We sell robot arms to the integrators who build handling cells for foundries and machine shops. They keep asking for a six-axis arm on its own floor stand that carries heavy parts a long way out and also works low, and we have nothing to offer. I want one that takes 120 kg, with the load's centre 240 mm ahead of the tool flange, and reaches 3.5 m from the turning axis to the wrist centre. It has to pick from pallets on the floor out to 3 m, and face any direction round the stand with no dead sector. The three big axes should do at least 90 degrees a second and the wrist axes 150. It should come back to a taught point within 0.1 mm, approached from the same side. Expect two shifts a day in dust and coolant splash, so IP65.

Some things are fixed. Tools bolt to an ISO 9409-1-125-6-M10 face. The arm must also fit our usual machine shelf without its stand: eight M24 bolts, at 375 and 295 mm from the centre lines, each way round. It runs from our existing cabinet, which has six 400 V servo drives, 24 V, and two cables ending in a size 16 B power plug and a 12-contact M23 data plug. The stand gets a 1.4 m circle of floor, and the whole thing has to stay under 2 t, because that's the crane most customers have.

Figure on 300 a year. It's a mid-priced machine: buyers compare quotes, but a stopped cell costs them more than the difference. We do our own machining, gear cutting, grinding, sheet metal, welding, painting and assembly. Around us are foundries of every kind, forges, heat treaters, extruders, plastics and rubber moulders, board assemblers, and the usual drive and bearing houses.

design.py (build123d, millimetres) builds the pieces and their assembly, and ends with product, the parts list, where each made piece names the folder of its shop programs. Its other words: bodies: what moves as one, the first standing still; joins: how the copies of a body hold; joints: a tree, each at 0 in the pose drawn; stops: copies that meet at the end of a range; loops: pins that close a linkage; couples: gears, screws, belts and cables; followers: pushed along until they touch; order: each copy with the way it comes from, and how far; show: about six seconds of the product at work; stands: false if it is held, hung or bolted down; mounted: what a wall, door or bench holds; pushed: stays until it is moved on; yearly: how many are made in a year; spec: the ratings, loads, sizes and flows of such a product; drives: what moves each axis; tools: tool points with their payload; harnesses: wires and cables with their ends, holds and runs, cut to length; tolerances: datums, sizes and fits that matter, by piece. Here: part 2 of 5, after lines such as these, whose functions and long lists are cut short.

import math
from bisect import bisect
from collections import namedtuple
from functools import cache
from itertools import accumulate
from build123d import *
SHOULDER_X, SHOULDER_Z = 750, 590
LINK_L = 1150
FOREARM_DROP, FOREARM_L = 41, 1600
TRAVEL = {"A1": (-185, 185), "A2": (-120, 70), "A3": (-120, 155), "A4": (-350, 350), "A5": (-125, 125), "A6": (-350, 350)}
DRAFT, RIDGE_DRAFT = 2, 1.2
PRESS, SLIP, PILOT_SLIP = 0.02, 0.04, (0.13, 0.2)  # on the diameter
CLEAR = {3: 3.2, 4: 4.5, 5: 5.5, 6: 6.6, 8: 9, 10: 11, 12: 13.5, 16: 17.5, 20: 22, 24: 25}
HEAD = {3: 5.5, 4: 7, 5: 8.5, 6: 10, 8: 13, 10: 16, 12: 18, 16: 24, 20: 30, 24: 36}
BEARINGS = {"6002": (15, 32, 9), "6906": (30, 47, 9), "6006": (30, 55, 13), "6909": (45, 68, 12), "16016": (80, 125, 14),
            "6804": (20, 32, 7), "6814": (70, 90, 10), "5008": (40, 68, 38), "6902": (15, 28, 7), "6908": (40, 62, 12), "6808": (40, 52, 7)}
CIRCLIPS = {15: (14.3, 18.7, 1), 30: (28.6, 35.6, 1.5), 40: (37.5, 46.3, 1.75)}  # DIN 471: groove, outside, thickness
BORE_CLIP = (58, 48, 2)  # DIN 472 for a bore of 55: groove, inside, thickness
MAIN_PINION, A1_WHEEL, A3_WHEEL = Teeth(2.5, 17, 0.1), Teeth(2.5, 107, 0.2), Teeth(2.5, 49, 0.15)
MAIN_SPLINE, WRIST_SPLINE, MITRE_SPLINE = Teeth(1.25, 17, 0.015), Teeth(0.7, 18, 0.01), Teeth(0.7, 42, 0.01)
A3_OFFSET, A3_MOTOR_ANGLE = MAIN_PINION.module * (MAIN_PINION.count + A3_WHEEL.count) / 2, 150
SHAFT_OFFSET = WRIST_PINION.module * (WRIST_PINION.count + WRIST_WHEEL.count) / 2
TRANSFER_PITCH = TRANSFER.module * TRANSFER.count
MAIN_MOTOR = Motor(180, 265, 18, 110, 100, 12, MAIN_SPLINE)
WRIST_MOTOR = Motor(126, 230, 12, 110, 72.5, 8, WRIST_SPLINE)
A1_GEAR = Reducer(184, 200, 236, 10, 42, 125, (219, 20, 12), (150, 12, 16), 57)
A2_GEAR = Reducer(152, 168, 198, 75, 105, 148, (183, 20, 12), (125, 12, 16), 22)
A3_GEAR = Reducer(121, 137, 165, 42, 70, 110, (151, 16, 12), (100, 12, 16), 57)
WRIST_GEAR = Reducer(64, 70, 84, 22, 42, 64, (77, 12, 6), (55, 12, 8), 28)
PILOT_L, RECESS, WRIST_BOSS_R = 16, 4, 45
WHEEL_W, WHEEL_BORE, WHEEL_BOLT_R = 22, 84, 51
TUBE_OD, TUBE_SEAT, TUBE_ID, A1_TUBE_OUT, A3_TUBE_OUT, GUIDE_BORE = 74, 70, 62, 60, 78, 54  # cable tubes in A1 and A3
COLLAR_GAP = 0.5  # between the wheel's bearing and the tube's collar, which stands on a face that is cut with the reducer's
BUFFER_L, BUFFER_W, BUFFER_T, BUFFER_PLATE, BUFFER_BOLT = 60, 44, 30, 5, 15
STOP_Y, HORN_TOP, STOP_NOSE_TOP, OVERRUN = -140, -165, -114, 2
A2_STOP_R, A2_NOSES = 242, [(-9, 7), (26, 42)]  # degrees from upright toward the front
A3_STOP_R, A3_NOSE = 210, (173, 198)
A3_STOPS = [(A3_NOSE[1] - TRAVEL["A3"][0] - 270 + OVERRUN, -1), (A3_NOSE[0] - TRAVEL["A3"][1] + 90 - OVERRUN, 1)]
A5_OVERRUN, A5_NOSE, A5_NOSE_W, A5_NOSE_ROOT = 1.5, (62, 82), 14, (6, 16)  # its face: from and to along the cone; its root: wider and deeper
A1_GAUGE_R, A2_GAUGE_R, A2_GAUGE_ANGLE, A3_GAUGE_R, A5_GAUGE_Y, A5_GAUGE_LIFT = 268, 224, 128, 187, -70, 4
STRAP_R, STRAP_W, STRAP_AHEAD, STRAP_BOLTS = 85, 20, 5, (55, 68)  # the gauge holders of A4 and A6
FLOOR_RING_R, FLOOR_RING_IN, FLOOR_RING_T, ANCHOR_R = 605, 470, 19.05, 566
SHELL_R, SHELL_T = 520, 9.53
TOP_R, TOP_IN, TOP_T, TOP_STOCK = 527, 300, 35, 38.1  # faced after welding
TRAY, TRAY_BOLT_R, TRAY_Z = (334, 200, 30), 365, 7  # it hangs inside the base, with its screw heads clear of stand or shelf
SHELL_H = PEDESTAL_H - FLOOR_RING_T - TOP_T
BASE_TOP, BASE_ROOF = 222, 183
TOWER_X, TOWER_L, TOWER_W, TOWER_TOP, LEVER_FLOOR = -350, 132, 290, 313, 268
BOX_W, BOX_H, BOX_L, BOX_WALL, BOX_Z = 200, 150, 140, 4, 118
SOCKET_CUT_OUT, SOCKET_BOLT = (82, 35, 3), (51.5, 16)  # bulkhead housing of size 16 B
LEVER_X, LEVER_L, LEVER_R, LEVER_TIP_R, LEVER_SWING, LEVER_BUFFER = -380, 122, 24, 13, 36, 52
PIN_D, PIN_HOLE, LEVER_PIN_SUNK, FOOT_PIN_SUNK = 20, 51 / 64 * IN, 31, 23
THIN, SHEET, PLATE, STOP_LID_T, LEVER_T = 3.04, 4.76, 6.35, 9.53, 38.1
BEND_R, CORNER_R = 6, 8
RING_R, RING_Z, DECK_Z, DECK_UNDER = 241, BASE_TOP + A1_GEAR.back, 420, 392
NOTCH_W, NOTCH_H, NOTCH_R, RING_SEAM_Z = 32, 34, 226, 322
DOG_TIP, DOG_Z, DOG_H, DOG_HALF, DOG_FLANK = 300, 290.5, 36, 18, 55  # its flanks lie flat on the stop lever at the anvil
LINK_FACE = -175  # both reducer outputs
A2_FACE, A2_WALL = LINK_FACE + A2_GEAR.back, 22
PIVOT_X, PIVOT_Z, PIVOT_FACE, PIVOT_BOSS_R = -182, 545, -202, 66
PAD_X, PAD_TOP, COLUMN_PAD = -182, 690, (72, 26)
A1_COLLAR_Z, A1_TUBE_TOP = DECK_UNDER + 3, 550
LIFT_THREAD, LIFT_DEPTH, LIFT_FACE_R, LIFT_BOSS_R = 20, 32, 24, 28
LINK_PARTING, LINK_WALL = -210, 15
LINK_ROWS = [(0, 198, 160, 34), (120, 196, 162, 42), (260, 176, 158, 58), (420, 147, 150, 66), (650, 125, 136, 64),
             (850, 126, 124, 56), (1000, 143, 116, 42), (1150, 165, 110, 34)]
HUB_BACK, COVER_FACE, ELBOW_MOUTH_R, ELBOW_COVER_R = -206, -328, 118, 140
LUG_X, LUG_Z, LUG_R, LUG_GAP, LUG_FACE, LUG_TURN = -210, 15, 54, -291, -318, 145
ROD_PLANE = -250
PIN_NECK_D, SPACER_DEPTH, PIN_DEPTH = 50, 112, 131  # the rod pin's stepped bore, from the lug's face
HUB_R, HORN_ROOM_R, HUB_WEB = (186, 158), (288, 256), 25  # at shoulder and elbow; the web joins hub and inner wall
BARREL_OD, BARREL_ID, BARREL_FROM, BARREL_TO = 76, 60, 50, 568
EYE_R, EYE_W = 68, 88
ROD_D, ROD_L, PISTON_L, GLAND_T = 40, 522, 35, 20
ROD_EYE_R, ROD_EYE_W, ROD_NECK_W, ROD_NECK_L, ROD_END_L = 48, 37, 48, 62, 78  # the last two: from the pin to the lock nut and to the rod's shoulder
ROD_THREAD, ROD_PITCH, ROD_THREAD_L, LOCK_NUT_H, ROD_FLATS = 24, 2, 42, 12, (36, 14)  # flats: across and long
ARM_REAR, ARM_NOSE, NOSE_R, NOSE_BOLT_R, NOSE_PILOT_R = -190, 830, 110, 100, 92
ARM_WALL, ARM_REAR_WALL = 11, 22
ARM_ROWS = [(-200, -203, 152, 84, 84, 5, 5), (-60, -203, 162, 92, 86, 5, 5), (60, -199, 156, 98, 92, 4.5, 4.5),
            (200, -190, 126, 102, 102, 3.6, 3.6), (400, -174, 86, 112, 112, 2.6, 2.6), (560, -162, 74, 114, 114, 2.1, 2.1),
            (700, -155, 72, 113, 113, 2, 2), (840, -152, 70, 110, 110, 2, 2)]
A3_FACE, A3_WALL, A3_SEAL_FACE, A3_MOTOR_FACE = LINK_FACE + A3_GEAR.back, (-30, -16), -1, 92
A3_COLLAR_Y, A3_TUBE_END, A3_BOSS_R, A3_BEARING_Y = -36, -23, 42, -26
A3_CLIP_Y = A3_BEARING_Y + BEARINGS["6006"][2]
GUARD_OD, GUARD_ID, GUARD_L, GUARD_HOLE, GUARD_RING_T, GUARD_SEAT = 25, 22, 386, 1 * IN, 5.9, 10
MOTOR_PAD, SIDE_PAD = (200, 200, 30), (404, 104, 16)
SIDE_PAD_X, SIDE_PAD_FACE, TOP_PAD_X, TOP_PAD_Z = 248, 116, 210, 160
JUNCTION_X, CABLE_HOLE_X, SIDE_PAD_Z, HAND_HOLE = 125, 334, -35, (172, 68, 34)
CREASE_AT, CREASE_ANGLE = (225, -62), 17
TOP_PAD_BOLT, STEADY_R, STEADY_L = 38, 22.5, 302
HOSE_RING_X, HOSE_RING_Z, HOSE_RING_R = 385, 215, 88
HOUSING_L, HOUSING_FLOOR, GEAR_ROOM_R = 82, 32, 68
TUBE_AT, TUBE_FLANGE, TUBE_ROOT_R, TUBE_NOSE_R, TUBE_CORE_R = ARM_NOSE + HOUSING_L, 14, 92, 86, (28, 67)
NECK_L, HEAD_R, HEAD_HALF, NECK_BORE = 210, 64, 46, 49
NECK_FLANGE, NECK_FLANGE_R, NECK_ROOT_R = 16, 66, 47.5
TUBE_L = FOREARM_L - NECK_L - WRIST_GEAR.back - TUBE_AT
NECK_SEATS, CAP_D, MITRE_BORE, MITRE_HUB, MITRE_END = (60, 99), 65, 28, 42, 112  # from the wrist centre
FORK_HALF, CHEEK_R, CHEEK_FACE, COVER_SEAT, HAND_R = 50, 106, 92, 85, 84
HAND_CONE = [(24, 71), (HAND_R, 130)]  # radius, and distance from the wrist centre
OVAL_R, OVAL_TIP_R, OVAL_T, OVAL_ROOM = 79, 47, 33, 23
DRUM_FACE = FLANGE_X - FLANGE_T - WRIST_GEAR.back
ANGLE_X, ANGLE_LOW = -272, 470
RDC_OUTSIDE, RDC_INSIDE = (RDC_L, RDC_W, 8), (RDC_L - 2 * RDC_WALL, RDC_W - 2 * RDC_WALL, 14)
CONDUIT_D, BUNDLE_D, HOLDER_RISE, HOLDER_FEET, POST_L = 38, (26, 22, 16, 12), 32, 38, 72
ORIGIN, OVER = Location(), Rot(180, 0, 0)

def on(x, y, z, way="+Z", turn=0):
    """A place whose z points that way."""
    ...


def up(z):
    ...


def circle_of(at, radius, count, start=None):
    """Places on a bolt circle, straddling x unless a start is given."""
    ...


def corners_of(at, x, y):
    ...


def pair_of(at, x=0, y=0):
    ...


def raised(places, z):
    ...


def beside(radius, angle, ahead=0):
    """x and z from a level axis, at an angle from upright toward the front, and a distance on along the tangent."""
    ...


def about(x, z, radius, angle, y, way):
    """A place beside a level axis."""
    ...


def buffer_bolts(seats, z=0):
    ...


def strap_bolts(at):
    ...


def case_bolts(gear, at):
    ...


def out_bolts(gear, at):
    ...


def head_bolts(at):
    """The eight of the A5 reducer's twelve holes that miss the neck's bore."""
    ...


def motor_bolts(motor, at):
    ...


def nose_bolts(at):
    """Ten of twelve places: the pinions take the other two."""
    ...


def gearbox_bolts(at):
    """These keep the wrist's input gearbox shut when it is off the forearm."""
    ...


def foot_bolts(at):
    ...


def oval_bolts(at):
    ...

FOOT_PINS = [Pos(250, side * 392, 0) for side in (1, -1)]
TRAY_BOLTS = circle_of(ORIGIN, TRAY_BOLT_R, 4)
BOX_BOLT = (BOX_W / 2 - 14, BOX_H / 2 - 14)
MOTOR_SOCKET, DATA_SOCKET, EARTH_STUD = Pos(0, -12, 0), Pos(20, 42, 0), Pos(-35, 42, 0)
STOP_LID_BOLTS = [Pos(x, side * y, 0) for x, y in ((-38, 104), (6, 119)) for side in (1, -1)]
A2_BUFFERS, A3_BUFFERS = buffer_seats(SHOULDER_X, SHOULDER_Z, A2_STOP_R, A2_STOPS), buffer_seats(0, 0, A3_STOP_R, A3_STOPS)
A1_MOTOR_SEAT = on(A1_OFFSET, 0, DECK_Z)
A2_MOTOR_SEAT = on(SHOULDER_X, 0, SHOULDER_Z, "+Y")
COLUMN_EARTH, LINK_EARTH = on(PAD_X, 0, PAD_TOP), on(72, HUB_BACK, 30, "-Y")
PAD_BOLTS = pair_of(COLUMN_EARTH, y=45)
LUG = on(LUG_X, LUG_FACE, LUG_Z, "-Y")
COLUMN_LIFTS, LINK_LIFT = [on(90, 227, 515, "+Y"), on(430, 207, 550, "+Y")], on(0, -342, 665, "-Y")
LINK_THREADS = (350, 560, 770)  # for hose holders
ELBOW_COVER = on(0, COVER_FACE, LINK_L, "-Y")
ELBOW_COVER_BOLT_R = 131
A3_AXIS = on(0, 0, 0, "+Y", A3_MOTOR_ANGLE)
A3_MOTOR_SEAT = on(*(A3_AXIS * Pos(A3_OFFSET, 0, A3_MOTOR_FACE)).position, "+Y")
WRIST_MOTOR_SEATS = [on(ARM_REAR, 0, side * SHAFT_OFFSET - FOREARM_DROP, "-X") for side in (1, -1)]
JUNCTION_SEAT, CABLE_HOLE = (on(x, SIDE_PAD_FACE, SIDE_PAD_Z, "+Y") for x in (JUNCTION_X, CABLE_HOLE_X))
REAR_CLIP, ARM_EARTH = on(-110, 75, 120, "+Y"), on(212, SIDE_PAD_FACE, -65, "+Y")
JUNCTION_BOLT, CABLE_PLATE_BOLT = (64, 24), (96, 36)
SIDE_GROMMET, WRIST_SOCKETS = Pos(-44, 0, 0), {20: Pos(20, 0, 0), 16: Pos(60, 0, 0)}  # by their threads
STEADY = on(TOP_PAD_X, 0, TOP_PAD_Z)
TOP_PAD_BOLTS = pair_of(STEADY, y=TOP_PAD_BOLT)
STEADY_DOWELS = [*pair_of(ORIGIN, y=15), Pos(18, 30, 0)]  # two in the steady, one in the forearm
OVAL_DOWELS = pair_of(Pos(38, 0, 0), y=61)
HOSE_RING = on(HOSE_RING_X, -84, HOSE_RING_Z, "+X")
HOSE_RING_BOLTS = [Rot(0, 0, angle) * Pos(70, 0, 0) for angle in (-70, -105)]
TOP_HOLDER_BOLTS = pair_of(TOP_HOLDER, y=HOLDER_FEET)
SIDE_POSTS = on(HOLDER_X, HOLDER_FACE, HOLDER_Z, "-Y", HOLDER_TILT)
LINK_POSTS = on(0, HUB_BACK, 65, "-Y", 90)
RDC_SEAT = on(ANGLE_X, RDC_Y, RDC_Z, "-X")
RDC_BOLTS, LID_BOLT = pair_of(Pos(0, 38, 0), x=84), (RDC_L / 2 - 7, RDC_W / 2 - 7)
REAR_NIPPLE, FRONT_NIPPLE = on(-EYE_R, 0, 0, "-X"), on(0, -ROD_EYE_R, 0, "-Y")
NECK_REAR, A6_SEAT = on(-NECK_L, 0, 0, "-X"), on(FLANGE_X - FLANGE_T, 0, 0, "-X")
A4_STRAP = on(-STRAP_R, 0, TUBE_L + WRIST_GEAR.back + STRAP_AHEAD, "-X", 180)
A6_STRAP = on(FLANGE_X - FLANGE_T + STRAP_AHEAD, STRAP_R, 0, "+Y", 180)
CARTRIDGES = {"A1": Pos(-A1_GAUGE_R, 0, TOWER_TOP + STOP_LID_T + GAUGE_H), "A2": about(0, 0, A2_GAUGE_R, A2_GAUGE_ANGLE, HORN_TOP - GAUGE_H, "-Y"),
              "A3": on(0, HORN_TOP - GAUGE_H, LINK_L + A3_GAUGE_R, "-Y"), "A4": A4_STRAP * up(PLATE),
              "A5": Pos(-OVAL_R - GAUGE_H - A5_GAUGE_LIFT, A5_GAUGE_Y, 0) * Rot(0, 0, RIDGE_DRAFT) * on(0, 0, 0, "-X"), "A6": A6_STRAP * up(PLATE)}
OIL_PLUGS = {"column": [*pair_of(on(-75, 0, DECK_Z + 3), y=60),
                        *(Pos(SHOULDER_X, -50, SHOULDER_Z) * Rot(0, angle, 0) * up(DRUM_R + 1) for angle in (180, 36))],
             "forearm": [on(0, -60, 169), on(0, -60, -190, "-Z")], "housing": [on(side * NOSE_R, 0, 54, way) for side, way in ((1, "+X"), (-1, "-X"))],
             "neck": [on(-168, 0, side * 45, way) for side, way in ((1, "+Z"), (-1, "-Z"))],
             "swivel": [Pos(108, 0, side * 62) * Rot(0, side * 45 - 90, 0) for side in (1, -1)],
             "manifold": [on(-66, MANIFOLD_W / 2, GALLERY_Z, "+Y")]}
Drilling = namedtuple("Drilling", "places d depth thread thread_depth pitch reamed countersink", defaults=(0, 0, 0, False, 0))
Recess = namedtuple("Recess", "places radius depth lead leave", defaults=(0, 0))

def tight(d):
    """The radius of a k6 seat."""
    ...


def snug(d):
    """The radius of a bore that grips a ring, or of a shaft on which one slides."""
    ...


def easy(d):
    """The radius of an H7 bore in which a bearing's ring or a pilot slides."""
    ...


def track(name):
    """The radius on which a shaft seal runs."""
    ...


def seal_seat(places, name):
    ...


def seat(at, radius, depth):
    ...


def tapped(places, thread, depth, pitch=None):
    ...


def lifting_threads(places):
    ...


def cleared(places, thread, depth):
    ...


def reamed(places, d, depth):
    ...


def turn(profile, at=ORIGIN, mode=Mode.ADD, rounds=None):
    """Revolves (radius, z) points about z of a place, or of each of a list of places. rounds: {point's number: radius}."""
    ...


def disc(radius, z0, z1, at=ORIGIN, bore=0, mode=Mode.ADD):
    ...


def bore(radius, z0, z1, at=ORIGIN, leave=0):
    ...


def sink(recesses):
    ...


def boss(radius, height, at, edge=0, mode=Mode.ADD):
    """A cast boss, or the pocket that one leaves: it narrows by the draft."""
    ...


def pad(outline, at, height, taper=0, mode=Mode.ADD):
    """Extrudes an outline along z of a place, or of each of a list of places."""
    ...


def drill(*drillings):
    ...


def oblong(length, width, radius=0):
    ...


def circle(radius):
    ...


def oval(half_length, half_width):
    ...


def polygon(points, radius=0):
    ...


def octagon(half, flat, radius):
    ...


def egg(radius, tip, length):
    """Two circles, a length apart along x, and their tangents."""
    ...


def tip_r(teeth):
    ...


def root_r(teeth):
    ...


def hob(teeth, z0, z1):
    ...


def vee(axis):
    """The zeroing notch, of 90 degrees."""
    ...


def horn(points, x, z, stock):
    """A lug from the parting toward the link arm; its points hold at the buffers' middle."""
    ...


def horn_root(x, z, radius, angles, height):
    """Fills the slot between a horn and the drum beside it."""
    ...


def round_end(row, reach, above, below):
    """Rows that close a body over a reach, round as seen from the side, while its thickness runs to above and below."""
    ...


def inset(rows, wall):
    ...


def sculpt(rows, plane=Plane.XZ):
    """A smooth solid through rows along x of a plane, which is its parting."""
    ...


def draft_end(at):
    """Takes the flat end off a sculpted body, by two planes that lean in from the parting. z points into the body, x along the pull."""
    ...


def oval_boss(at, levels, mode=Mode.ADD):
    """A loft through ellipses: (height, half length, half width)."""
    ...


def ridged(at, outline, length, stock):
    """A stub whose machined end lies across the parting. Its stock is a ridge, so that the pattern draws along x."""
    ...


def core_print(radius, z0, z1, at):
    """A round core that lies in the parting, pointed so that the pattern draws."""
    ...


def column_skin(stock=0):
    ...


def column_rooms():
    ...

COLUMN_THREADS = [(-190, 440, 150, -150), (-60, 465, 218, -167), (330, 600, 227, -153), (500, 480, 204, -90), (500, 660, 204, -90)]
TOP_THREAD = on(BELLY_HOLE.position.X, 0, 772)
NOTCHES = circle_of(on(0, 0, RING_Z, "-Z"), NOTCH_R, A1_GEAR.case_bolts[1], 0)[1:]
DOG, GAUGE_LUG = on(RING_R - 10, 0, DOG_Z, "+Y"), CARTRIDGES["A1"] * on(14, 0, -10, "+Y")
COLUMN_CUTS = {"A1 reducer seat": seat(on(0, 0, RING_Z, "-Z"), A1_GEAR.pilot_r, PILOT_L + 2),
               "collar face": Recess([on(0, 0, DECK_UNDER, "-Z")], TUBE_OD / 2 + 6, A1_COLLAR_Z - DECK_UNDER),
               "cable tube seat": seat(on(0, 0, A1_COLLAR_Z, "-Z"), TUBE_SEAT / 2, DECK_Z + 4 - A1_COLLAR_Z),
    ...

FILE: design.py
COLUMN_HOLES = [tapped(case_bolts(A1_GEAR, on(0, 0, RING_Z, "-Z")), 12, 22), tapped(motor_bolts(MAIN_MOTOR, A1_MOTOR_SEAT), 12, 32),
                tapped(case_bolts(A2_GEAR, on(SHOULDER_X, A2_FACE, SHOULDER_Z, "-Y")), 12, 24),
                tapped(motor_bolts(MAIN_MOTOR, A2_MOTOR_SEAT), 12, A2_WALL + 4), tapped(buffer_bolts(A2_BUFFERS), 6, 13),
                tapped([CARTRIDGES["A1"] * up(-20) * OVER], 8, 23), tapped(pair_of(on(500, 208, 560, "+Y"), x=16), 6, 26),
                tapped([*PAD_BOLTS, COLUMN_EARTH], 8, 18), tapped(pair_of(SIDE_POSTS, y=HOLDER_FEET), 10, 22),
                tapped(OIL_PLUGS["column"][:2], 12, 35, 1.5), tapped(OIL_PLUGS["column"][2:], 12, 50, 1.5),
                lifting_threads(COLUMN_LIFTS),
                tapped([TOP_THREAD, *(at for x, z, left, right in COLUMN_THREADS for at in (on(x, left, z, "+Y"), on(x, right, z, "-Y")))], 8, 40)]


def notch():
    return Pos(12, 0, 0) * oblong(NOTCH_W + 24, NOTCH_W, NOTCH_W)


def column_lugs():
    """The dog that pushes the trailing stop, and the lug for the A1 cartridge."""
    reach, lean = DOG_TIP - DOG.position.X, math.tan(math.radians(DRAFT))
    levels = [(0, reach), (2, reach - 0.2), (DOG_HALF, reach - (DOG_HALF - 2) / math.tan(math.radians(DOG_FLANK)))]
    with BuildPart() as lugs:
        for side in (ORIGIN, OVER):
            loft([DOG * side * Pos(length / 2, 0, y) * oblong(length, DOG_H - 2 * y * lean, 4) for y, length in levels], ruled=True)
            pad(oblong(64, 20, 8), GAUGE_LUG * side, 14, RIDGE_DRAFT)
    return lugs.part


def make_column():
    with BuildPart() as column:
        add(column_skin())
        add(column_lugs())
        add(column_rooms(), mode=Mode.SUBTRACT)
        pad(notch(), raised(NOTCHES, -NOTCH_H), NOTCH_H, mode=Mode.SUBTRACT)
        sink(COLUMN_CUTS)
        vee("A2")
        drill(*COLUMN_HOLES)
    return column.part


LINK_PLANE = Plane((0, LINK_PARTING, 0), (0, 0, 1), (0, -1, 0))


def link_rows():
    return [(z, -half, half, outward, inward, 3.6, 3) for z, half, outward, inward in LINK_ROWS]


def lug():
    return Pos(-105, 0, 0) * egg(82, LUG_R, 105)


def link_skin(stock=0):
    rows, inward = link_rows(), LINK_FACE + RECESS + stock - LINK_PARTING
    with BuildPart() as skin:
        add(sculpt(round_end(rows[0], -194, 120, 34) + rows + round_end(rows[-1], 168, 104, 34), LINK_PLANE))
        draft_end(on(0, LINK_PARTING, -190, "+Z", 90))
        draft_end(on(0, LINK_PARTING, LINK_L + 165, "-Z", 90))
        for z, hub, room in zip((0, LINK_L), HUB_R, HORN_ROOM_R):
            turn([(0, 0), (room, 0), (room + 12, 36), (0, 36)], on(0, LINK_FACE, z, "+Y"), Mode.SUBTRACT, {1: 8})
            boss(hub, inward, on(0, LINK_PARTING, z, "+Y"))
        for z, radius, angles in [*((0, A2_STOP_R, nose) for nose in A2_NOSES), (LINK_L, A3_STOP_R, A3_NOSE)]:
            corners = [beside(radius + side * BUFFER_L / 2, angle) for side in (1, -1) for angle in angles[::side]]
            pad(polygon(corners, 5), on(0, STOP_NOSE_TOP, z, "-Y"), STOP_NOSE_TOP - LINK_PARTING, -DRAFT)
        boss(ELBOW_COVER_R + 8, LINK_PARTING - COVER_FACE + stock, on(0, LINK_PARTING, LINK_L, "-Y"))
        for way, turned, height in (("+Y", LUG_TURN, inward), ("-Y", -LUG_TURN, LINK_PARTING - LUG_FACE + 2)):
            pad(lug(), on(LUG_X, LINK_PARTING, LUG_Z, way, turned), height, DRAFT)
        for side, height in ((ORIGIN, 8), (OVER, LINK_FACE + 1 - LINK_PARTING)):  # ears for the zeroing cartridges
            for z, radius, angle in ((0, A2_GAUGE_R, A2_GAUGE_ANGLE), (LINK_L, A3_GAUGE_R, 0)):
                pad(egg(38, 18, 46), about(0, z, radius - 46, angle, LINK_PARTING, "-Y") * Rot(0, 0, 90 - angle) * side, height, DRAFT)
    return skin.part


def link_scoop():
    """The open foot of the link, through which the piston rod swings and the harness enters."""
    with BuildSketch() as arch:
        with BuildLine():
            Polyline((-150, -20), (-230, -110), (-120, -215), (90, -215), (130, -150), (215, -105), (215, -56), (172, -46))
            ThreePointArc((172, -46), (30, 92), (-120, 42))
            Line((-120, 42), (-150, -20))
        make_face()
    with BuildPart() as scoop:
        pad(arch.face(), on(0, LINK_PARTING + 1, 0, "-Y"), 190, DRAFT)
    return scoop.part


def link_rooms():
    rows = inset(link_rows(), LINK_WALL)
    with BuildPart() as rooms:
        add(sculpt([(40, *rows[0][1:])] + rows[1:-1] + [(1100, -100, 100, *rows[-1][3:])], LINK_PLANE))
        for z, radius in zip((0, LINK_L), HORN_ROOM_R):  # solid hubs
            disc(radius + HUB_WEB, 0, 80, on(0, LINK_PARTING + 1, z, "+Y"), mode=Mode.SUBTRACT)
        disc(LUG_R + 12, 0, 200, on(LUG_X, -190, LUG_Z, "-Y"), mode=Mode.SUBTRACT)
        disc(LIFT_BOSS_R, -LIFT_DEPTH, 0, LINK_LIFT, mode=Mode.SUBTRACT)
        add(link_scoop())
        turn([(0, 0), (ELBOW_MOUTH_R + 4, 0), (ELBOW_MOUTH_R - 1, 150), (0, 150)], on(0, LINK_PARTING + 1, LINK_L, "-Y"))
        pad(polygon([(-290, -70), (-120, -70), (-120, 60), (-190, 85), (-290, 95)], 20), on(0, LINK_PARTING + 1, 0, "-Y"),
            LINK_PARTING + 1 - LUG_GAP, DRAFT)  # the fork for the rod end
        boss(24, 110, on(0, LINK_PARTING, 825, "+Y"))  # core hole
    return rooms.part


HUBS = [on(0, LINK_FACE + RECESS, z, "+Y") for z in (0, LINK_L)]
LINK_CUTS = {"A2 output seat": seat(HUBS[0], A2_GEAR.out_r, RECESS), "A3 output seat": seat(HUBS[1], A3_GEAR.out_r, RECESS),
             "cartridge seats": Recess(raised([CARTRIDGES["A2"], CARTRIDGES["A3"]], 30), 12.5, 30),
             "A3 screw faces": Recess(out_bolts(A3_GEAR, on(0, HUB_BACK - 3, LINK_L, "-Y")), 14, 3),
             "cable tube hole": Recess([HUBS[1] * up(-RECESS)], 41, 35), "seal seat": seal_seat([HUBS[1] * up(-RECESS)], "Tube seal"),
             "A2 screw faces": Recess(out_bolts(A2_GEAR, on(0, HUB_BACK - 168, 0, "-Y")), 14, 168),  # with key holes in the outer wall
             "spot faces": Recess(raised([*pair_of(LINK_POSTS, y=HOLDER_FEET), LINK_EARTH], 3), 14, 3),
             "pin head face": Recess([LUG * up(6)], 33, 6), "rod pin hole": seat(LUG, PIN_NECK_D / 2, SPACER_DEPTH),
             "rod pin seat": Recess([LUG * up(-SPACER_DEPTH)], easy(BEARINGS["5008"][0]), PIN_DEPTH - SPACER_DEPTH),
             "hoist ring face": Recess([LINK_LIFT * up(6)], LIFT_FACE_R, 6)}
LINK_HOLES = [cleared(out_bolts(A2_GEAR, on(0, LINK_FACE, 0, "+Y")) + out_bolts(A3_GEAR, on(0, LINK_FACE, LINK_L, "+Y")), 16, 32),
              tapped([CARTRIDGES["A2"], CARTRIDGES["A3"]], 8, 19), tapped([LINK_EARTH], 8, 14), lifting_threads([LINK_LIFT]),
              tapped([on(LUG_X, LINK_FACE + RECESS, LUG_Z, "+Y")], 10, 19),
              tapped(circle_of(ELBOW_COVER, ELBOW_COVER_BOLT_R, 4), 6, 12), tapped(pair_of(LINK_POSTS, y=HOLDER_FEET), 10, 20),
              tapped([on(0, y, z, way) for z in LINK_THREADS for y, way in ((-142, "+Y"), (-372, "-Y"))], 8, 52)]


def make_link_arm():
    with BuildPart() as link:
        add(link_skin())
        add(link_rooms(), mode=Mode.SUBTRACT)
        sink(LINK_CUTS)
        drill(*LINK_HOLES)
    return link.part


ARM_PADS, ARM_PAD_SIZES = [STEADY * Rot(0, 0, 90), on(ARM_REAR + 26, 0, TOP_PAD_Z + 15, turn=90)], [(52, 34), (52, 23)]


def forearm_horn():
    inner, outer, middle = A3_STOP_R - 34, A3_STOP_R + 36, (A3_STOPS[0][0] + A3_STOPS[1][0]) / 2
    upper, lower = ([beside(radius, angle, -side * BUFFER_T) for radius in (inner, outer)] for angle, side in A3_STOPS)
    return [*upper, beside(outer - 16, middle), *lower[::-1], beside(inner + 3, middle)]


def forearm_skin(stock=0):
    ends = [(ARM_REAR - stock / 3, -130), (ARM_NOSE + stock / 3, -130), (ARM_NOSE + 1.9 * stock, 0),
            (ARM_NOSE + stock / 3, 130), (ARM_REAR - stock / 3, 130), (ARM_REAR - 1.9 * stock, 0)]
    with BuildPart() as skin:
        add(sculpt(ARM_ROWS))
        pad(polygon(ends), up(-250), 500, mode=Mode.INTERSECT)
        boss(A3_GEAR.flange_r + 5, stock - A3_FACE, on(0, 0, 0, "-Y"))
        horn(forearm_horn(), 0, 0, stock)
        horn_root(0, 0, A3_GEAR.flange_r + 5, [angle - side * 11 for angle, side in A3_STOPS], -A3_FACE - 6)
        crease = Pos(CREASE_AT[0], 0, CREASE_AT[1]) * Rot(0, CREASE_ANGLE, 0)
        loft([crease * on(x, 0, 0, "+X") * polygon([(-half - 4, 0), (half + 4, 0), (half, height - 10), (0, height), (-half, height - 22)])
              for x, half, height in ((0, 18, 110), (110, 18, 113), (200, 16, 105), (285, 8, 65))])
        pad(oblong(*MOTOR_PAD), A3_MOTOR_SEAT * up(-40), 40 + stock, DRAFT)
        pad(oblong(*SIDE_PAD), on(SIDE_PAD_X, 60, SIDE_PAD_Z, "+Y"), SIDE_PAD_FACE - 60 + stock, DRAFT)
        for at, size in zip(ARM_PADS, ARM_PAD_SIZES):
            ridged(at, oval(*size), 60, stock)
        boss(A3_GEAR.pilot_r - 2.5, 82, on(0, A3_WALL[0] - 82, 0, "+Y"), 3, Mode.SUBTRACT)
        boss(A3_BOSS_R, A3_WALL[0] - A3_COLLAR_Y + stock, on(0, A3_WALL[0], 0, "-Y"))
        boss(TUBE_SEAT / 2 - 3, 14, on(0, A3_WALL[0] - 12, 0, "+Y"), 3, Mode.SUBTRACT)
    return skin.part


def forearm_rooms():
    rows = inset(ARM_ROWS, ARM_WALL)
    with BuildPart() as rooms:
        add(sculpt([(ARM_REAR + ARM_REAR_WALL, *rows[0][1:])] + rows[1:-1] + [(790, *rows[-1][1:])]))
        disc(A3_GEAR.flange_r - 2, -A3_WALL[1], 120, on(0, 0, 0, "-Y"), mode=Mode.SUBTRACT)  # the gear chamber's walls
        disc(38, A3_WALL[0], A3_SEAL_FACE, A3_PINION_LINE, bore=24, mode=Mode.SUBTRACT)
        disc(18, -40, 6, OIL_PLUGS["forearm"][1], mode=Mode.SUBTRACT)
        pad(oblong(186, 186, 30), A3_MOTOR_SEAT * up(-26), 40, mode=Mode.SUBTRACT)
        core_print(NOSE_PILOT_R - 3, -60, 70, on(ARM_NOSE, 0, -FOREARM_DROP, "+X"))
        for at in WRIST_MOTOR_SEATS:
            core_print(WRIST_MOTOR.pilot / 2 - 3, -30, 60, at)
        core_print(STEADY_R - 2.5, -70, 35, STEADY)
        boss(MAIN_MOTOR.pilot / 2 - 3, 75, A3_MOTOR_SEAT * up(-30))
        pad(oblong(*HAND_HOLE), CABLE_HOLE * up(-50), 90, DRAFT)
    return rooms.part


REAR_PAD_BOLTS = pair_of(ARM_PADS[1], x=HOLDER_FEET)  # for a hose holder
ARM_THREADS = [on(x, side * y, z, way) for x, y, z in ((-150, 84, -165), (-150, 84, 120), *((x, 114, -FOREARM_DROP) for x in (470, 605, 740)))
               for side, way in ((1, "+Y"), (-1, "-Y"))]  # for accessories
A3_COLLAR, A3_PINION_LINE = A3_AXIS * up(A3_COLLAR_Y) * OVER, A3_AXIS * Pos(A3_OFFSET, 0, 0)
FOREARM_CUTS = {"reducer seat": seat(on(0, A3_FACE, 0, "-Y"), A3_GEAR.pilot_r, PILOT_L + 2),
                "cable tube seat": seat(A3_COLLAR, TUBE_SEAT / 2, A3_WALL[1] + 2 - A3_COLLAR_Y),
                "pinion bearing seat": seat(A3_PINION_LINE * up(A3_SEAL_FACE), easy(BEARINGS["6006"][1]), A3_SEAL_FACE - A3_BEARING_Y),
                "pinion hole": Recess([A3_PINION_LINE * up(A3_BEARING_Y)], 24.5, A3_BEARING_Y + 2 - A3_WALL[0]),
                "circlip groove": Recess([A3_PINION_LINE * up(A3_CLIP_Y + BORE_CLIP[2] + 0.15)], BORE_CLIP[0] / 2, BORE_CLIP[2] + 0.15),
                "steady seat": seat(STEADY, STEADY_R, 56),
                "A3 motor seat": seat(A3_MOTOR_SEAT, MAIN_MOTOR.pilot / 2, 27),
                "wrist motor seats": Recess(WRIST_MOTOR_SEATS, WRIST_MOTOR.pilot / 2, GUARD_SEAT, 0.8),
                "wrist seat": seat(on(ARM_NOSE, 0, -FOREARM_DROP, "+X"), NOSE_PILOT_R, 6), "clip face": Recess([REAR_CLIP * up(9)], 9, 9)}
FOREARM_HOLES = [tapped(case_bolts(A3_GEAR, on(0, A3_FACE, 0, "-Y")), 12, 26), tapped(motor_bolts(MAIN_MOTOR, A3_MOTOR_SEAT), 12, 30),
                 tapped([at for seat_at in WRIST_MOTOR_SEATS for at in motor_bolts(WRIST_MOTOR, seat_at)], 8, ARM_REAR_WALL + 3),
                 tapped(nose_bolts(on(ARM_NOSE, 0, -FOREARM_DROP, "+X")), 8, 28), tapped(buffer_bolts(A3_BUFFERS), 6, 13),
                 tapped(corners_of(JUNCTION_SEAT, *JUNCTION_BOLT), 6, 16), tapped(corners_of(CABLE_HOLE, *CABLE_PLATE_BOLT), 6, 26),
                 tapped(TOP_PAD_BOLTS, 8, 18), tapped(REAR_PAD_BOLTS, 10, 21), tapped(raised(OIL_PLUGS["forearm"], 7), 12, 21, 1.5)._replace(depth=69),
                 tapped([REAR_CLIP, ARM_EARTH], 8, 16), reamed([STEADY * STEADY_DOWELS[2]], 6 - PRESS, 10), tapped(ARM_THREADS, 8, 24)]


def make_forearm():
    with BuildPart() as arm:
        add(forearm_skin())
        add(forearm_rooms(), mode=Mode.SUBTRACT)
        sink(FOREARM_CUTS)
        vee("A3")
        drill(*FOREARM_HOLES)
    return arm.part


def wrist_tube_skin(stock=0):
    with BuildPart() as skin:
        spigot, flange, nose = (r + stock for r in (GEAR_ROOM_R - PILOT_SLIP[0] / 2, NOSE_R, TUBE_NOSE_R))
        turn([(0, 5), (TUBE_ROOT_R, 5), (TUBE_ROOT_R, 40), (88, 215), (79, TUBE_L - 60), (nose, TUBE_L - 46 + 2 * stock), (nose, TUBE_L - 20),
              (0, TUBE_L - 20)], rounds={4: 30})
        ridged(on(0, 0, -RECESS, "-Z", 90), circle(spigot), 8, stock)
        for at in (on(0, 0, 0, "-Z", 90), on(0, 0, TUBE_FLANGE, turn=90)):
            ridged(at, circle(flange), TUBE_FLANGE / 2, stock)
        ridged(on(0, 0, TUBE_L, turn=90), circle(nose), 20, stock)
    return skin.part


def wrist_tube_rooms():
    with BuildPart() as rooms:
        rear, front = TUBE_CORE_R
        turn([(0, -64), (rear, -60), (rear, 22), (81, 26), (79, 215), (70, TUBE_L - 60), (front, TUBE_L - 40), (front, TUBE_L + 60),
              (0, TUBE_L + 70)], rounds={3: 10})
    return rooms.part


HOUSING_DOWEL = Rot(0, 0, 105) * Pos(84, 0, 0)
PINION_SEATS = pair_of(on(0, 0, -RECESS, "-Z"), x=SHAFT_OFFSET)
# The outer rings slide in their seats, and have room to follow the light alloy as it warms.
WRIST_TUBE_CUTS = {"shaft bearing seat": seat(on(0, 0, -RECESS, "-Z"), easy(BEARINGS["6909"][1]), BEARINGS["6909"][2] + 1),
                   "seal seat": seal_seat([on(0, 0, BEARINGS["6909"][2] + 1 - RECESS, "-Z")], "A4 shaft seal"),
                   "reducer seat": seat(up(TUBE_L), WRIST_GEAR.pilot_r, 24), "pinion rooms": Recess(PINION_SEATS, 21, RECESS),
                   "pinion bearing seats": Recess(raised(PINION_SEATS, -RECESS), easy(BEARINGS["6002"][1]), BEARINGS["6002"][2], 0.6),
                   "inner ring reliefs": Recess(raised(PINION_SEATS, -RECESS - BEARINGS["6002"][2]), 12, 1)}
WRIST_TUBE_HOLES = [cleared(nose_bolts(on(0, 0, 0, "-Z")), 8, TUBE_FLANGE), tapped(case_bolts(WRIST_GEAR, up(TUBE_L)), 6, 18),
                    cleared(gearbox_bolts(OVER), 6, TUBE_FLANGE), reamed([HOUSING_DOWEL * OVER], 6, 9), tapped(strap_bolts(A4_STRAP), 5, 11)._replace(depth=12.3)]


def strap_flat():
    return Pos(sum(STRAP_BOLTS) / 2, 0, 0) * oblong(40, STRAP_W + 32, 12)


def make_wrist_tube():
    with BuildPart() as tube:
        add(wrist_tube_skin())
        add(wrist_tube_rooms(), mode=Mode.SUBTRACT)
        sink(WRIST_TUBE_CUTS)
        pad(strap_flat(), A4_STRAP, 2, mode=Mode.SUBTRACT)
        drill(*WRIST_TUBE_HOLES)
    return tube.part


NECK_MOUTHS = (NECK_SEATS[0] - BEARINGS["6908"][2] - 1, NECK_SEATS[1] + BEARINGS["6808"][2] + 1)
NECK_CUTS = {"gear room": seat(on(0, HEAD_HALF, 0, "+Y"), WRIST_BOSS_R, 2 * HEAD_HALF + 1), "journal lead-in": seat(on(0, -HEAD_HALF, 0, "-Y"), WRIST_BOSS_R, 1),
             "A4 output seat": seat(NECK_REAR, WRIST_BOSS_R, RECESS), "shaft way": Recess([NECK_REAR], NECK_BORE / 2, NECK_L - 30),
             "rear way": seat(NECK_REAR * up(-RECESS), BEARINGS["6808"][1] / 2 + 1.5, NECK_L - RECESS - NECK_MOUTHS[1]),
             "rear bearing seat": seat(on(-NECK_MOUTHS[1], 0, 0, "-X"), easy(BEARINGS["6808"][1]), NECK_MOUTHS[1] - NECK_SEATS[1]),
             "cap seat": Recess([on(HEAD_R + 3, 0, 0, "+X")], CAP_D / 2, HEAD_R + 3 + NECK_MOUTHS[0]),
             "front bearing seat": seat(on(-NECK_MOUTHS[0], 0, 0, "+X"), easy(BEARINGS["6908"][1]), NECK_SEATS[0] - NECK_MOUTHS[0])}
NECK_HOLES = [cleared(out_bolts(WRIST_GEAR, NECK_REAR), 8, NECK_FLANGE + 2), cleared(head_bolts(on(0, HEAD_HALF, 0, "+Y")), 8, 2 * HEAD_HALF),
              tapped(raised(OIL_PLUGS["neck"], 2), 12, 16, 1.5)._replace(depth=24), tapped([CARTRIDGES["A5"] * up(-12) * OVER], 8, 15)]

def neck_noses():
    """The outline of both A5 stops. Their faces lie along the swivel housing's cone at the ends of its overrun."""
    (tip, start), (rim, end) = HAND_CONE
    cone = Rot(0, -TRAVEL["A5"][1] - A5_OVERRUN, 0) * Pos(start, 0, tip) * Rot(0, -math.degrees(math.atan2(rim - tip, end - start)), 0)
    (near, far), (wider, deeper) = ((cone * Pos(along, 0, 0)).position for along in A5_NOSE), A5_NOSE_ROOT
    upper = [(near.X + wider, near.Z - deeper), (near.X, near.Z), (far.X, far.Z), (far.X - wider, far.Z - deeper)]
    return polygon(upper + [(x, -z) for x, z in upper[::-1]], 3)


def neck_skin(stock=0):
    with BuildPart() as skin:
        for at in (NECK_REAR, on(NECK_FLANGE - NECK_L, 0, 0, "+X")):
            ridged(at * Rot(0, 0, 90), circle(NECK_FLANGE_R), NECK_FLANGE / 2, stock)
        oval_boss(on(0, 0, 0, "-X", 90), [(20, 42, 37), (90, 42.5, 38), (NECK_L - NECK_FLANGE, 46, 45.5)])
        turn([(0, -60), (42, -60), (NECK_ROOT_R, -24), (NECK_ROOT_R, -8), (0, -8)], NECK_REAR)
        for way in ("+Y", "-Y"):
            boss(HEAD_R + 2, HEAD_HALF + stock, on(0, 0, 0, way))
            pad(neck_noses(), on(0, 0, 0, way), A5_NOSE_W / 2, DRAFT)
        ear = CARTRIDGES["A5"].position.X + A5_GAUGE_Y * math.tan(math.radians(RIDGE_DRAFT))
        pad(Pos(7, 0, 0) * oblong(14, 21, 4), on(ear, 0, 0, "-Y"), 10 - A5_GAUGE_Y, RIDGE_DRAFT)
    return skin.part


def make_neck():
    with BuildPart() as neck:
        add(neck_skin())
        sink(NECK_CUTS)
        vee("A4")
        drill(*NECK_HOLES)
    return neck.part


OVAL_SEAT, DOME_SEAT = on(0, -COVER_SEAT, 0, "-Y"), on(0, CHEEK_FACE, 0, "+Y")
CROSS_X, CARTRIDGE_R, DOME_BOLT_R = 2 * TRANSFER_PITCH, 23, 94
A5_FACE = HEAD_HALF + WRIST_GEAR.front
SWIVEL_CUTS = {"A5 flange room": seat(DOME_SEAT, WRIST_GEAR.flange_r + 1, CHEEK_FACE - A5_FACE),
               "A5 reducer seat": seat(on(0, A5_FACE, 0, "+Y"), WRIST_GEAR.pilot_r, A5_FACE - FORK_HALF + 1),
               "cheek bearing seat": seat(OVAL_SEAT, easy(BEARINGS["16016"][1]), COVER_SEAT - FORK_HALF + 1),
               "cartridge collar": seat(OVAL_SEAT * Pos(CROSS_X, 0, 0), CARTRIDGE_R + 3, 10),
               "cartridge seat": Recess([OVAL_SEAT * Pos(CROSS_X, 0, -10)], CARTRIDGE_R, COVER_SEAT - 10),
               "A6 reducer seat": seat(on(DRUM_FACE, 0, 0, "+X"), WRIST_GEAR.pilot_r, 24),
               "bevel room": Recess([on(DRUM_FACE - 24, 0, 0, "+X")], CARTRIDGE_R + 2, DRUM_FACE - 14 - CROSS_X)}
SWIVEL_HOLES = [tapped(case_bolts(WRIST_GEAR, on(0, A5_FACE, 0, "+Y")), 6, 20), tapped(circle_of(DOME_SEAT, DOME_BOLT_R, 6, 0), 5, 14),
                tapped(case_bolts(WRIST_GEAR, on(DRUM_FACE, 0, 0, "+X")), 6, 17), tapped(oval_bolts(OVAL_SEAT), 5, 14),
                tapped(strap_bolts(A6_STRAP), 5, 11)._replace(depth=12.3), reamed([OVAL_SEAT * at for at in OVAL_DOWELS], 6 - PRESS, 8),
                tapped(OIL_PLUGS["swivel"], 12, 14, 1.5)._replace(depth=42)]
STRAP_PAD = on(DRUM_FACE - 15, STRAP_R, 0, "+Y", 90)


def swivel_skin(stock=0):
    with BuildPart() as skin:
        turn([(0, FORK_HALF), (CHEEK_R, FORK_HALF + 4), (CHEEK_R, CHEEK_FACE - 2), (0, CHEEK_FACE - 2)], on(0, 0, 0, "+Y", 90), rounds={1: 6})
        ridged(DOME_SEAT * Rot(0, 0, 90), circle(CHEEK_R), 2, stock)
        turn([(0, 69), *HAND_CONE, (HAND_R, DRUM_FACE - 2), (0, DRUM_FACE - 2)], on(0, 0, 0, "+X"), rounds={2: 14})
        ridged(on(DRUM_FACE, 0, 0, "+X"), circle(HAND_R), 2, stock)
        web = [(30, 57, 88, 97), (72, 51, 88, 88), (110, 26, 84, 73), (145, 2, 69, 52)]  # x, from and to in y, half height
        add(sculpt([(x, low, high, half, half, 4, 4) for x, low, high, half in web], Plane.XY))
        ridged(OVAL_SEAT * Rot(0, 0, 90), Rot(0, 0, -90) * egg(OVAL_R, OVAL_TIP_R, CROSS_X), COVER_SEAT - FORK_HALF, stock)
        disc(33, 0, FORK_HALF + 1, on(CROSS_X, 0, 0, "-Y"))
        ridged(STRAP_PAD, oval(STRAP_W / 2 + 2, 13), 12, stock)
    return skin.part


def make_swivel_housing():
    with BuildPart() as swivel:
        add(swivel_skin())
        sink(SWIVEL_CUTS)
        vee("A5")
        drill(*SWIVEL_HOLES)
    return swivel.part


# ================================================================ pedestal and base fittings
FLOOR_RING_HOLES = [cleared(circle_of(up(FLOOR_RING_T), ANCHOR_R, 16), 20, FLOOR_RING_T)]
TOP_PLATE_HOLES = [tapped(foot_bolts(up(TOP_T)), 24, TOP_T + 6), reamed(raised(FOOT_PINS, TOP_T), PIN_D - PRESS, FOOT_PIN_SUNK)]


def make_floor_ring():
    with BuildPart() as ring:
        disc(FLOOR_RING_R, 0, FLOOR_RING_T, bore=FLOOR_RING_IN)
        drill(*FLOOR_RING_HOLES)
    return ring.part


def make_pedestal_shell():
    with BuildPart() as shell:
        disc(SHELL_R, 0, SHELL_H, bore=SHELL_R - SHELL_T)
        split(bisect_by=Plane.YZ)
    return shell.part


def make_top_plate():
    with BuildPart() as plate:
        disc(TOP_R, 0, TOP_T, bore=TOP_IN)
        drill(*TOP_PLATE_HOLES)
    return plate.part


def flat(outline, thickness, *holes):
    """A cut blank. Each hole is (places, diameter or outline)."""
    with BuildPart() as blank:
        pad(outline, ORIGIN, thickness)
        for places, hole in holes:
            pad(hole if isinstance(hole, Face) else circle(hole / 2), places, thickness, mode=Mode.SUBTRACT)
    return blank.part


def make_cable_tray():
    """The harness's curl slides on it as A1 turns."""
    return flat(octagon(*TRAY), THIN, (TRAY_BOLTS, CLEAR[6]))


def make_connector_box():
    return flat(oblong(BOX_W, BOX_H, 2 * BOX_WALL), BOX_L, ([ORIGIN], oblong(BOX_W - 2 * BOX_WALL, BOX_H - 2 * BOX_WALL, BOX_WALL)))


def make_gland_plate():
    return flat(oblong(BOX_W, BOX_H, 2 * BOX_WALL), THIN, (corners_of(ORIGIN, *BOX_BOLT), CLEAR[8]), ([ORIGIN], TUBE_ID))


def make_connector_panel():
    return flat(oblong(BOX_W, BOX_H, 2 * BOX_WALL), THIN, (corners_of(ORIGIN, *BOX_BOLT), CLEAR[8]), ([MOTOR_SOCKET], oblong(*SOCKET_CUT_OUT)),
                (corners_of(MOTOR_SOCKET, *SOCKET_BOLT), CLEAR[4]), ([DATA_SOCKET], 20.5), ([EARTH_STUD], CLEAR[8]))


LEVER_HOLES = [Drilling([up(LEVER_T)], PIN_HOLE, LEVER_T + 1)]


def make_stop_lever():
    with BuildPart() as lever:
        pad(egg(LEVER_R, LEVER_TIP_R, LEVER_L), ORIGIN, LEVER_T)
        drill(*LEVER_HOLES)
    return lever.part


STOP_LID_HOLES = [reamed([Pos(LEVER_X - TOWER_X, 0, STOP_LID_T)], PIN_D + 0.03, STOP_LID_T + 2)]
STEADY_PLATE_HOLES = [reamed(raised(STEADY_DOWELS, PLATE), 6.03, PLATE + 2)]
GAUGE_HOLDER_HOLES = [tapped([up(PLATE)], 8, PLATE + 3), Drilling(strap_bolts(up(PLATE)), 5.2, PLATE + 1)]


def stop_lid_blank():
    half = [(-55, 134), (55, 134), (98, 40)]
    return flat(polygon(half + [(x, -y) for x, y in half[::-1]], 6), STOP_LID_T, (STOP_LID_BOLTS, CLEAR[12]))


def make_stop_lid():
    """Ties the tower's cheeks together and carries the top of the lever's pin."""
    with BuildPart() as lid:
        add(stop_lid_blank())
        vee("A1")
        drill(*STOP_LID_HOLES)
    return lid.part


def make_gauge_holder():
    with BuildPart() as strap:
        pad(oblong(STRAP_BOLTS[1] + STRAP_W, STRAP_W, 6), Pos(STRAP_BOLTS[1] / 2, 0, 0), PLATE)
        drill(*GAUGE_HOLDER_HOLES)
    return strap.part


def make_steady_plate():
    with BuildPart() as plate:
        add(flat(oblong(64, 100, 24), PLATE, (pair_of(ORIGIN, y=TOP_PAD_BOLT), CLEAR[8]), ([ORIGIN], CLEAR[12])))
        drill(*STEADY_PLATE_HOLES)
    return plate.part


def make_elbow_cover():
    scallops = [Rot(0, 0, angle) * Pos(0, -ELBOW_COVER_R - 14, 0) for angle in (-28, 0, 28)]
    return flat(circle(ELBOW_COVER_R), THIN, (circle_of(ORIGIN, ELBOW_COVER_BOLT_R, 4), CLEAR[6]), (scallops, 56))


def make_cable_plate():
    """The bundle slips in sideways through the slot, which the forearm's pad closes from behind."""
    return flat(oblong(212, 94, 10), THIN, (corners_of(ORIGIN, *CABLE_PLATE_BOLT), CLEAR[6]), ([SIDE_GROMMET], TUBE_ID),
                ([SIDE_GROMMET * Pos(0, 36, 0)], oblong(BUNDLE_D[1] + 1, 40)), *(([at], thread + 0.5) for thread, at in WRIST_SOCKETS.items()))


def make_resolver_lid():
    return flat(oblong(*RDC_OUTSIDE), THIN, (corners_of(ORIGIN, *LID_BOLT), CLEAR[4]))


# An angle of sheet: its outer corner is the y axis, its foot lies along x and its leg rises along z.
# Holes are (distance from the corner, y, diameter).
Angle = namedtuple("Angle", "foot leg y0 y1 foot_holes leg_holes")
ANGLE_SEAT = on(ANGLE_X, 0, PAD_TOP + SHEET, "-Z")
ANGLE_PLATE = Angle(112, PAD_TOP + SHEET - ANGLE_LOW, -70, 110,
                    [(at.position.X - ANGLE_X, -at.position.Y, CLEAR[thread])
                     for places, thread in (([*PAD_BOLTS, COLUMN_EARTH], 8), (TOP_HOLDER_BOLTS, 10)) for at in places],
                    [(p.Z, p.Y, CLEAR[6]) for p in ((ANGLE_SEAT.inverse() * RDC_SEAT * at).position for at in RDC_BOLTS)])
BRACKET_SEAT = on(HOSE_RING_X, 0, TOP_PAD_Z + PLATE, turn=180)
RING_BRACKET = Angle(HOSE_RING_X - TOP_PAD_X + 22, 89, -50, 50,
                     [(HOSE_RING_X - TOP_PAD_X, y, d) for y, d in ((-TOP_PAD_BOLT, CLEAR[8]), (0, HEAD[12] + 2), (TOP_PAD_BOLT, CLEAR[8]))],
                     [(p.Z, p.Y, CLEAR[8]) for p in ((BRACKET_SEAT.inverse() * HOSE_RING * at).position for at in HOSE_RING_BOLTS)])


def bent(angle):
    with BuildPart() as piece:
        with BuildSketch(Plane.XZ.offset(-angle.y1)) as side:
            Polygon((0, 0), (angle.foot, 0), (angle.foot, SHEET), (SHEET, SHEET), (SHEET, angle.leg), (0, angle.leg), align=None)
            fillet(side.vertices().sort_by_distance((SHEET, SHEET, 0))[0], BEND_R)
            fillet(side.vertices().sort_by_distance((0, 0, 0))[0], BEND_R + SHEET)
        extrude(amount=angle.y1 - angle.y0)
        fillet(piece.edges().filter_by(Axis.Z).group_by(Axis.X)[-1] + piece.edges().filter_by(Axis.X).group_by(Axis.Z)[-1], CORNER_R)
        for x, y, d in angle.foot_holes:
            bore(d / 2, 0, SHEET, on(x, y, 0))
        for z, y, d in angle.leg_holes:
            bore(d / 2, 0, SHEET, on(0, y, z, "+X"))
    return piece.part


def make_angle_plate():
    return bent(ANGLE_PLATE)


def make_ring_bracket():
    return bent(RING_BRACKET)


# ================================================================ turned pieces
# A turned blank is its outside and its bore, each as (radius, z) with z rising.
Blank = namedtuple("Blank", "outside inside", defaults=((),))


def stepped(z, *steps, edge=0.5):
    """An outline of (radius, up to z) steps from z, chamfered at both ends; a negative edge opens a bore's mouths."""
    points = []
    for radius, to in steps:
        points, z = [*points, (radius, z), (radius, to)], to
    (r0, z0), (r1, z1) = points[0], points[-1]
    return [(r0 - edge, z0), (r0, z0 + abs(edge)), *points[1:-1], (r1, z1 - abs(edge)), (r1 - edge, z1)]


def bored(z, *steps):
    return stepped(z, *steps, edge=-0.6)


def led_in(outline, k, slope=3):
    """Turns the step that follows point k into a cone."""
    (r, z), (top, _) = outline[k:k + 2]
    return [*outline[:k], (r, z - round(slope * abs(top - r))), *outline[k + 1:]]


def clip_groove(d, z):
    """The step of a circlip's groove that begins at z."""
    groove, _, thickness = CIRCLIPS[d]
    return groove / 2, z + thickness + 0.1


def turn_blank(blank):
    turn([*blank.outside, *(blank.inside[::-1] or [(0, blank.outside[-1][1]), (0, blank.outside[0][1])])])


def turned(blank, *holes):
    with BuildPart() as piece:
        turn_blank(blank)
        drill(*holes)
    return piece.part


# ---------------------------------------------------------------- A1 and A3 input gears
A1_MESH = BASE_TOP + A1_GEAR.length + 3 - DECK_Z  # the wheel's far face, from the motor's
A3_MESH = LINK_FACE + A3_GEAR.length + 3 - A3_MOTOR_FACE
# A pinion slides into the motor's shaft. At A1 and A2 a screw through its middle draws it against its shoulder, and it comes out with the motor.
# At A3 its bearing and two circlips keep it in the forearm, and the motor slides off its greased spline.
PINION_SEAT, PINION_SPLINE, DRAW_SEAT, DRAW_BORE = 26, (26, 48), -39, 14
PINION_SHANK = [(14.5, 0), ((PINION_SEAT - SLIP) / 2, 12), (root_r(MAIN_SPLINE) - 0.1, PINION_SPLINE[0]), (tip_r(MAIN_SPLINE), PINION_SPLINE[1])]
A1_PINION = Blank(stepped(A1_MESH - 1, (tip_r(MAIN_PINION), A1_MESH + WHEEL_W + 1), *PINION_SHANK))
A3_PINION = Blank(stepped(A3_MESH - 1, (tip_r(MAIN_PINION), A3_MESH + WHEEL_W + 1), (17.5, A3_BEARING_Y - A3_MOTOR_FACE),
                          (tight(30), A3_CLIP_Y - A3_MOTOR_FACE), clip_groove(30, A3_CLIP_Y - A3_MOTOR_FACE),
                          (tight(30), A3_SEAL_FACE + 2 - A3_MOTOR_FACE), (PINION_SHANK[0][0], -1), *PINION_SHANK[1:]))
WHEEL_HOLES = [cleared(circle_of(up(WHEEL_W), WHEEL_BOLT_R, 6), 6, WHEEL_W)]


def draw_hole(start):
    r, end = CLEAR[8] / 2, PINION_SPLINE[1]
    turn([(0, start), (DRAW_BORE / 2, start), (DRAW_BORE / 2, DRAW_SEAT), (r, DRAW_SEAT), (r, end - 0.6), (r + 0.6, end), (0, end)], mode=Mode.SUBTRACT)


def main_pinion(blank, mesh):
    with BuildPart() as pinion:
        turn_blank(blank)
        hob(MAIN_PINION, mesh - 1, mesh + WHEEL_W + 1)
        hob(MAIN_SPLINE, *PINION_SPLINE)
    return pinion.part


def make_a1_pinion():
    with BuildPart() as pinion:
        add(main_pinion(A1_PINION, A1_MESH))
        draw_hole(A1_MESH - 1)
    return pinion.part


def make_a3_pinion():
    return main_pinion(A3_PINION, A3_MESH)


def main_wheel_blank(teeth):
    return Blank(stepped(0, (tip_r(teeth), WHEEL_W)), bored(0, (WHEEL_BORE / 2, WHEEL_W - BEARINGS["6814"][2]), (snug(BEARINGS["6814"][1]), WHEEL_W)))


def main_wheel(teeth):
    with BuildPart() as wheel:
        turn_blank(main_wheel_blank(teeth))
        drill(*WHEEL_HOLES)
        hob(teeth, 0, WHEEL_W)
    return wheel.part


def make_a1_wheel():
    return main_wheel(A1_WHEEL)


def make_a3_wheel():
    return main_wheel(A3_WHEEL)


def cable_tube(start, wheel_at, *steps):
    """From the seal's track, through the reducer, to the sliding seat of the wheel's bearing, and on by the steps."""
    outside = stepped(start, (track("Tube seal"), wheel_at + WHEEL_W - BEARINGS["6814"][2]), (snug(TUBE_SEAT), wheel_at + WHEEL_W + COLLAR_GAP), *steps)
    return Blank(led_in(outside, 2), bored(start, (TUBE_ID / 2, steps[-1][1])))


A1_TUBE = cable_tube(BASE_TOP - A1_TUBE_OUT, DECK_Z + A1_MESH, (TUBE_OD / 2, A1_COLLAR_Z), (TUBE_SEAT / 2 + 0.04, DECK_Z + 3), (TUBE_SEAT / 2 - 0.5, A1_TUBE_TOP))
A3_TUBE = cable_tube(LINK_FACE - A3_TUBE_OUT, A3_MOTOR_FACE + A3_MESH, (TUBE_OD / 2, A3_COLLAR_Y), (TUBE_SEAT / 2 + 0.045, A3_TUBE_END))
POST = Blank(stepped(0, (11, POST_L)), bored(0, (CLEAR[10] / 2, POST_L)))


def make_a1_cable_tube():
    return turned(A1_TUBE)


def make_a3_cable_tube():
    return turned(A3_TUBE)


def make_post():
    return turned(POST)


# ---------------------------------------------------------------- counterbalance
# Both eyes run on rigid two-row roller bearings, which keep cylinder and rod from rolling; a nipple feeds the groove of each outer ring.
EYE_BEARING_BORE, EYE_BEARING_D, EYE_BEARING_W = BEARINGS["5008"]
EYE_SEAT = PIVOT_FACE - ROD_PLANE - EYE_BEARING_W / 2  # from the column's boss
PIVOT_END = EYE_SEAT + EYE_BEARING_W
PIVOT_PIN = Blank(stepped(-80, (25.04, 0), (24, EYE_SEAT), (tight(EYE_BEARING_BORE), PIVOT_END), edge=1))
PIVOT_PIN_HOLES = [tapped([up(PIVOT_END)], 12, 24)]
PIVOT_WASHER = Blank(stepped(0, (24, 6)), bored(0, (CLEAR[12] / 2, 6)))
# A screw through the rod pin draws its shoulder, the bearing's inner ring and the spacer against the fork's inner cheek.
PIN_SHOULDER, PIN_SUNK = LUG_FACE - ROD_PLANE + EYE_BEARING_W / 2, 5
PIN_NECK_R, SPACER_L = (PIN_NECK_D - SLIP) / 2, SPACER_DEPTH + PIN_SHOULDER - EYE_BEARING_W
ROD_PIN = Blank(stepped(1 - PIN_DEPTH, (snug(EYE_BEARING_BORE), PIN_SHOULDER), (PIN_NECK_R, 1), (21, 5), (PIN_NECK_D / 2 - 0.5, 9), edge=1))  # grooved for a puller
ROD_PIN_CUTS = {"counterbore": Recess([up(9)], 9, 9 + PIN_SUNK), "screw hole": Recess([on(0, 0, 1 - PIN_DEPTH, "-Z")], CLEAR[10] / 2, PIN_DEPTH, 0.6)}
ROD_SPACER = Blank(stepped(0, (PIN_NECK_D / 2 - 0.15, SPACER_L)), bored(0, (EYE_BEARING_BORE / 2 + 0.25, SPACER_L)))
REAR_EYE = Blank(stepped(-EYE_W / 2, (EYE_R, EYE_W / 2), edge=2), bored(-EYE_W / 2, (31, -EYE_BEARING_W / 2), (snug(EYE_BEARING_D), EYE_W / 2)))
REAR_EYE_HOLES = [tapped([REAR_NIPPLE], 8, 9, 1)._replace(depth=EYE_R - EYE_BEARING_D / 2 + 2)]
# The rod is held by its flats while the lock nut is drawn against the eye.
ROD_NECK = on(-ROD_NECK_L, 0, 0, "-X")
ROD_EYE_CUTS = {"bearing seat": seat(up(ROD_EYE_W / 2), snug(EYE_BEARING_D), ROD_EYE_W + 0.5)}
ROD_EYE_HOLES = [tapped([ROD_NECK], ROD_THREAD, 35, ROD_PITCH), tapped([FRONT_NIPPLE], 8, 9, 1)._replace(depth=ROD_EYE_R - EYE_BEARING_D / 2 + 2)]
# The barrel sits on the eye's spigot and is bevelled for a full weld. The piston stays clear of both welds, and the bore is relieved at the eye's.
BARREL_RELIEF_R, GLAND_D = BARREL_ID / 2 + 0.5, BARREL_ID + 4
EYE_CUTS = {"weld land": Recess([on(BARREL_FROM + 6, 0, 0, "+X")], EYE_R - 2, 6, leave=BARREL_RELIEF_R - 0.1)}
BARREL = Blank([(BARREL_OD / 2 - 5, BARREL_FROM), (BARREL_OD / 2, BARREL_FROM + 5), (BARREL_OD / 2, BARREL_TO - 1), (BARREL_OD / 2 - 1, BARREL_TO)],
               [(BARREL_RELIEF_R, BARREL_FROM), (BARREL_RELIEF_R, BARREL_FROM + 30), (BARREL_ID / 2, BARREL_FROM + 32),
                (BARREL_ID / 2, BARREL_TO - 6), (BARREL_ID / 2 + 1.6, BARREL_TO)])
VENT = on(-BARREL_OD / 2, 0, BARREL_FROM + 20, "-X")
BARREL_HOLES = [tapped([VENT], 10, 11, 1)]
# The oil stands round the rod, and the room behind the piston breathes through a filter. Piston and rod run on guide rings,
# behind polyurethane lip seals; O-rings with back-up rings close the two joints that don't move. Grooves are from and to.
GUIDE_T, CUP_T, O_RING_GROOVE, BACK_UP_W = 1.5, 5, 2.8, 1.4
PISTON_GUIDES, PISTON_CUP, SOCKET_GROOVE = [(3, 13), (34, 44)], (23, 31), (PISTON_L + 2.5, PISTON_L + 8.5)
ROD_GUIDE, ROD_CUP, WIPER, GLAND_GROOVE = (-18, -8), (-2, 6), (13, 17), (-15, -9)
PISTON_R, GLAND_BORE_R = BARREL_ID / 2 - 0.15, ROD_D / 2 + 0.12


def grooved(land, *grooves):
    return [step for floor, (start, end) in grooves for step in ((land, start), (floor, end))]


def piston_rod_blank(radius):
    thread = stepped(ROD_L, (ROD_THREAD / 2 - 1.5, ROD_L + 2 * ROD_PITCH), (ROD_THREAD / 2, ROD_L + ROD_THREAD_L), edge=1.5)
    return Blank([*stepped(0, (radius, ROD_L), edge=1.5), (thread[2][0], ROD_L), *thread[2:]])
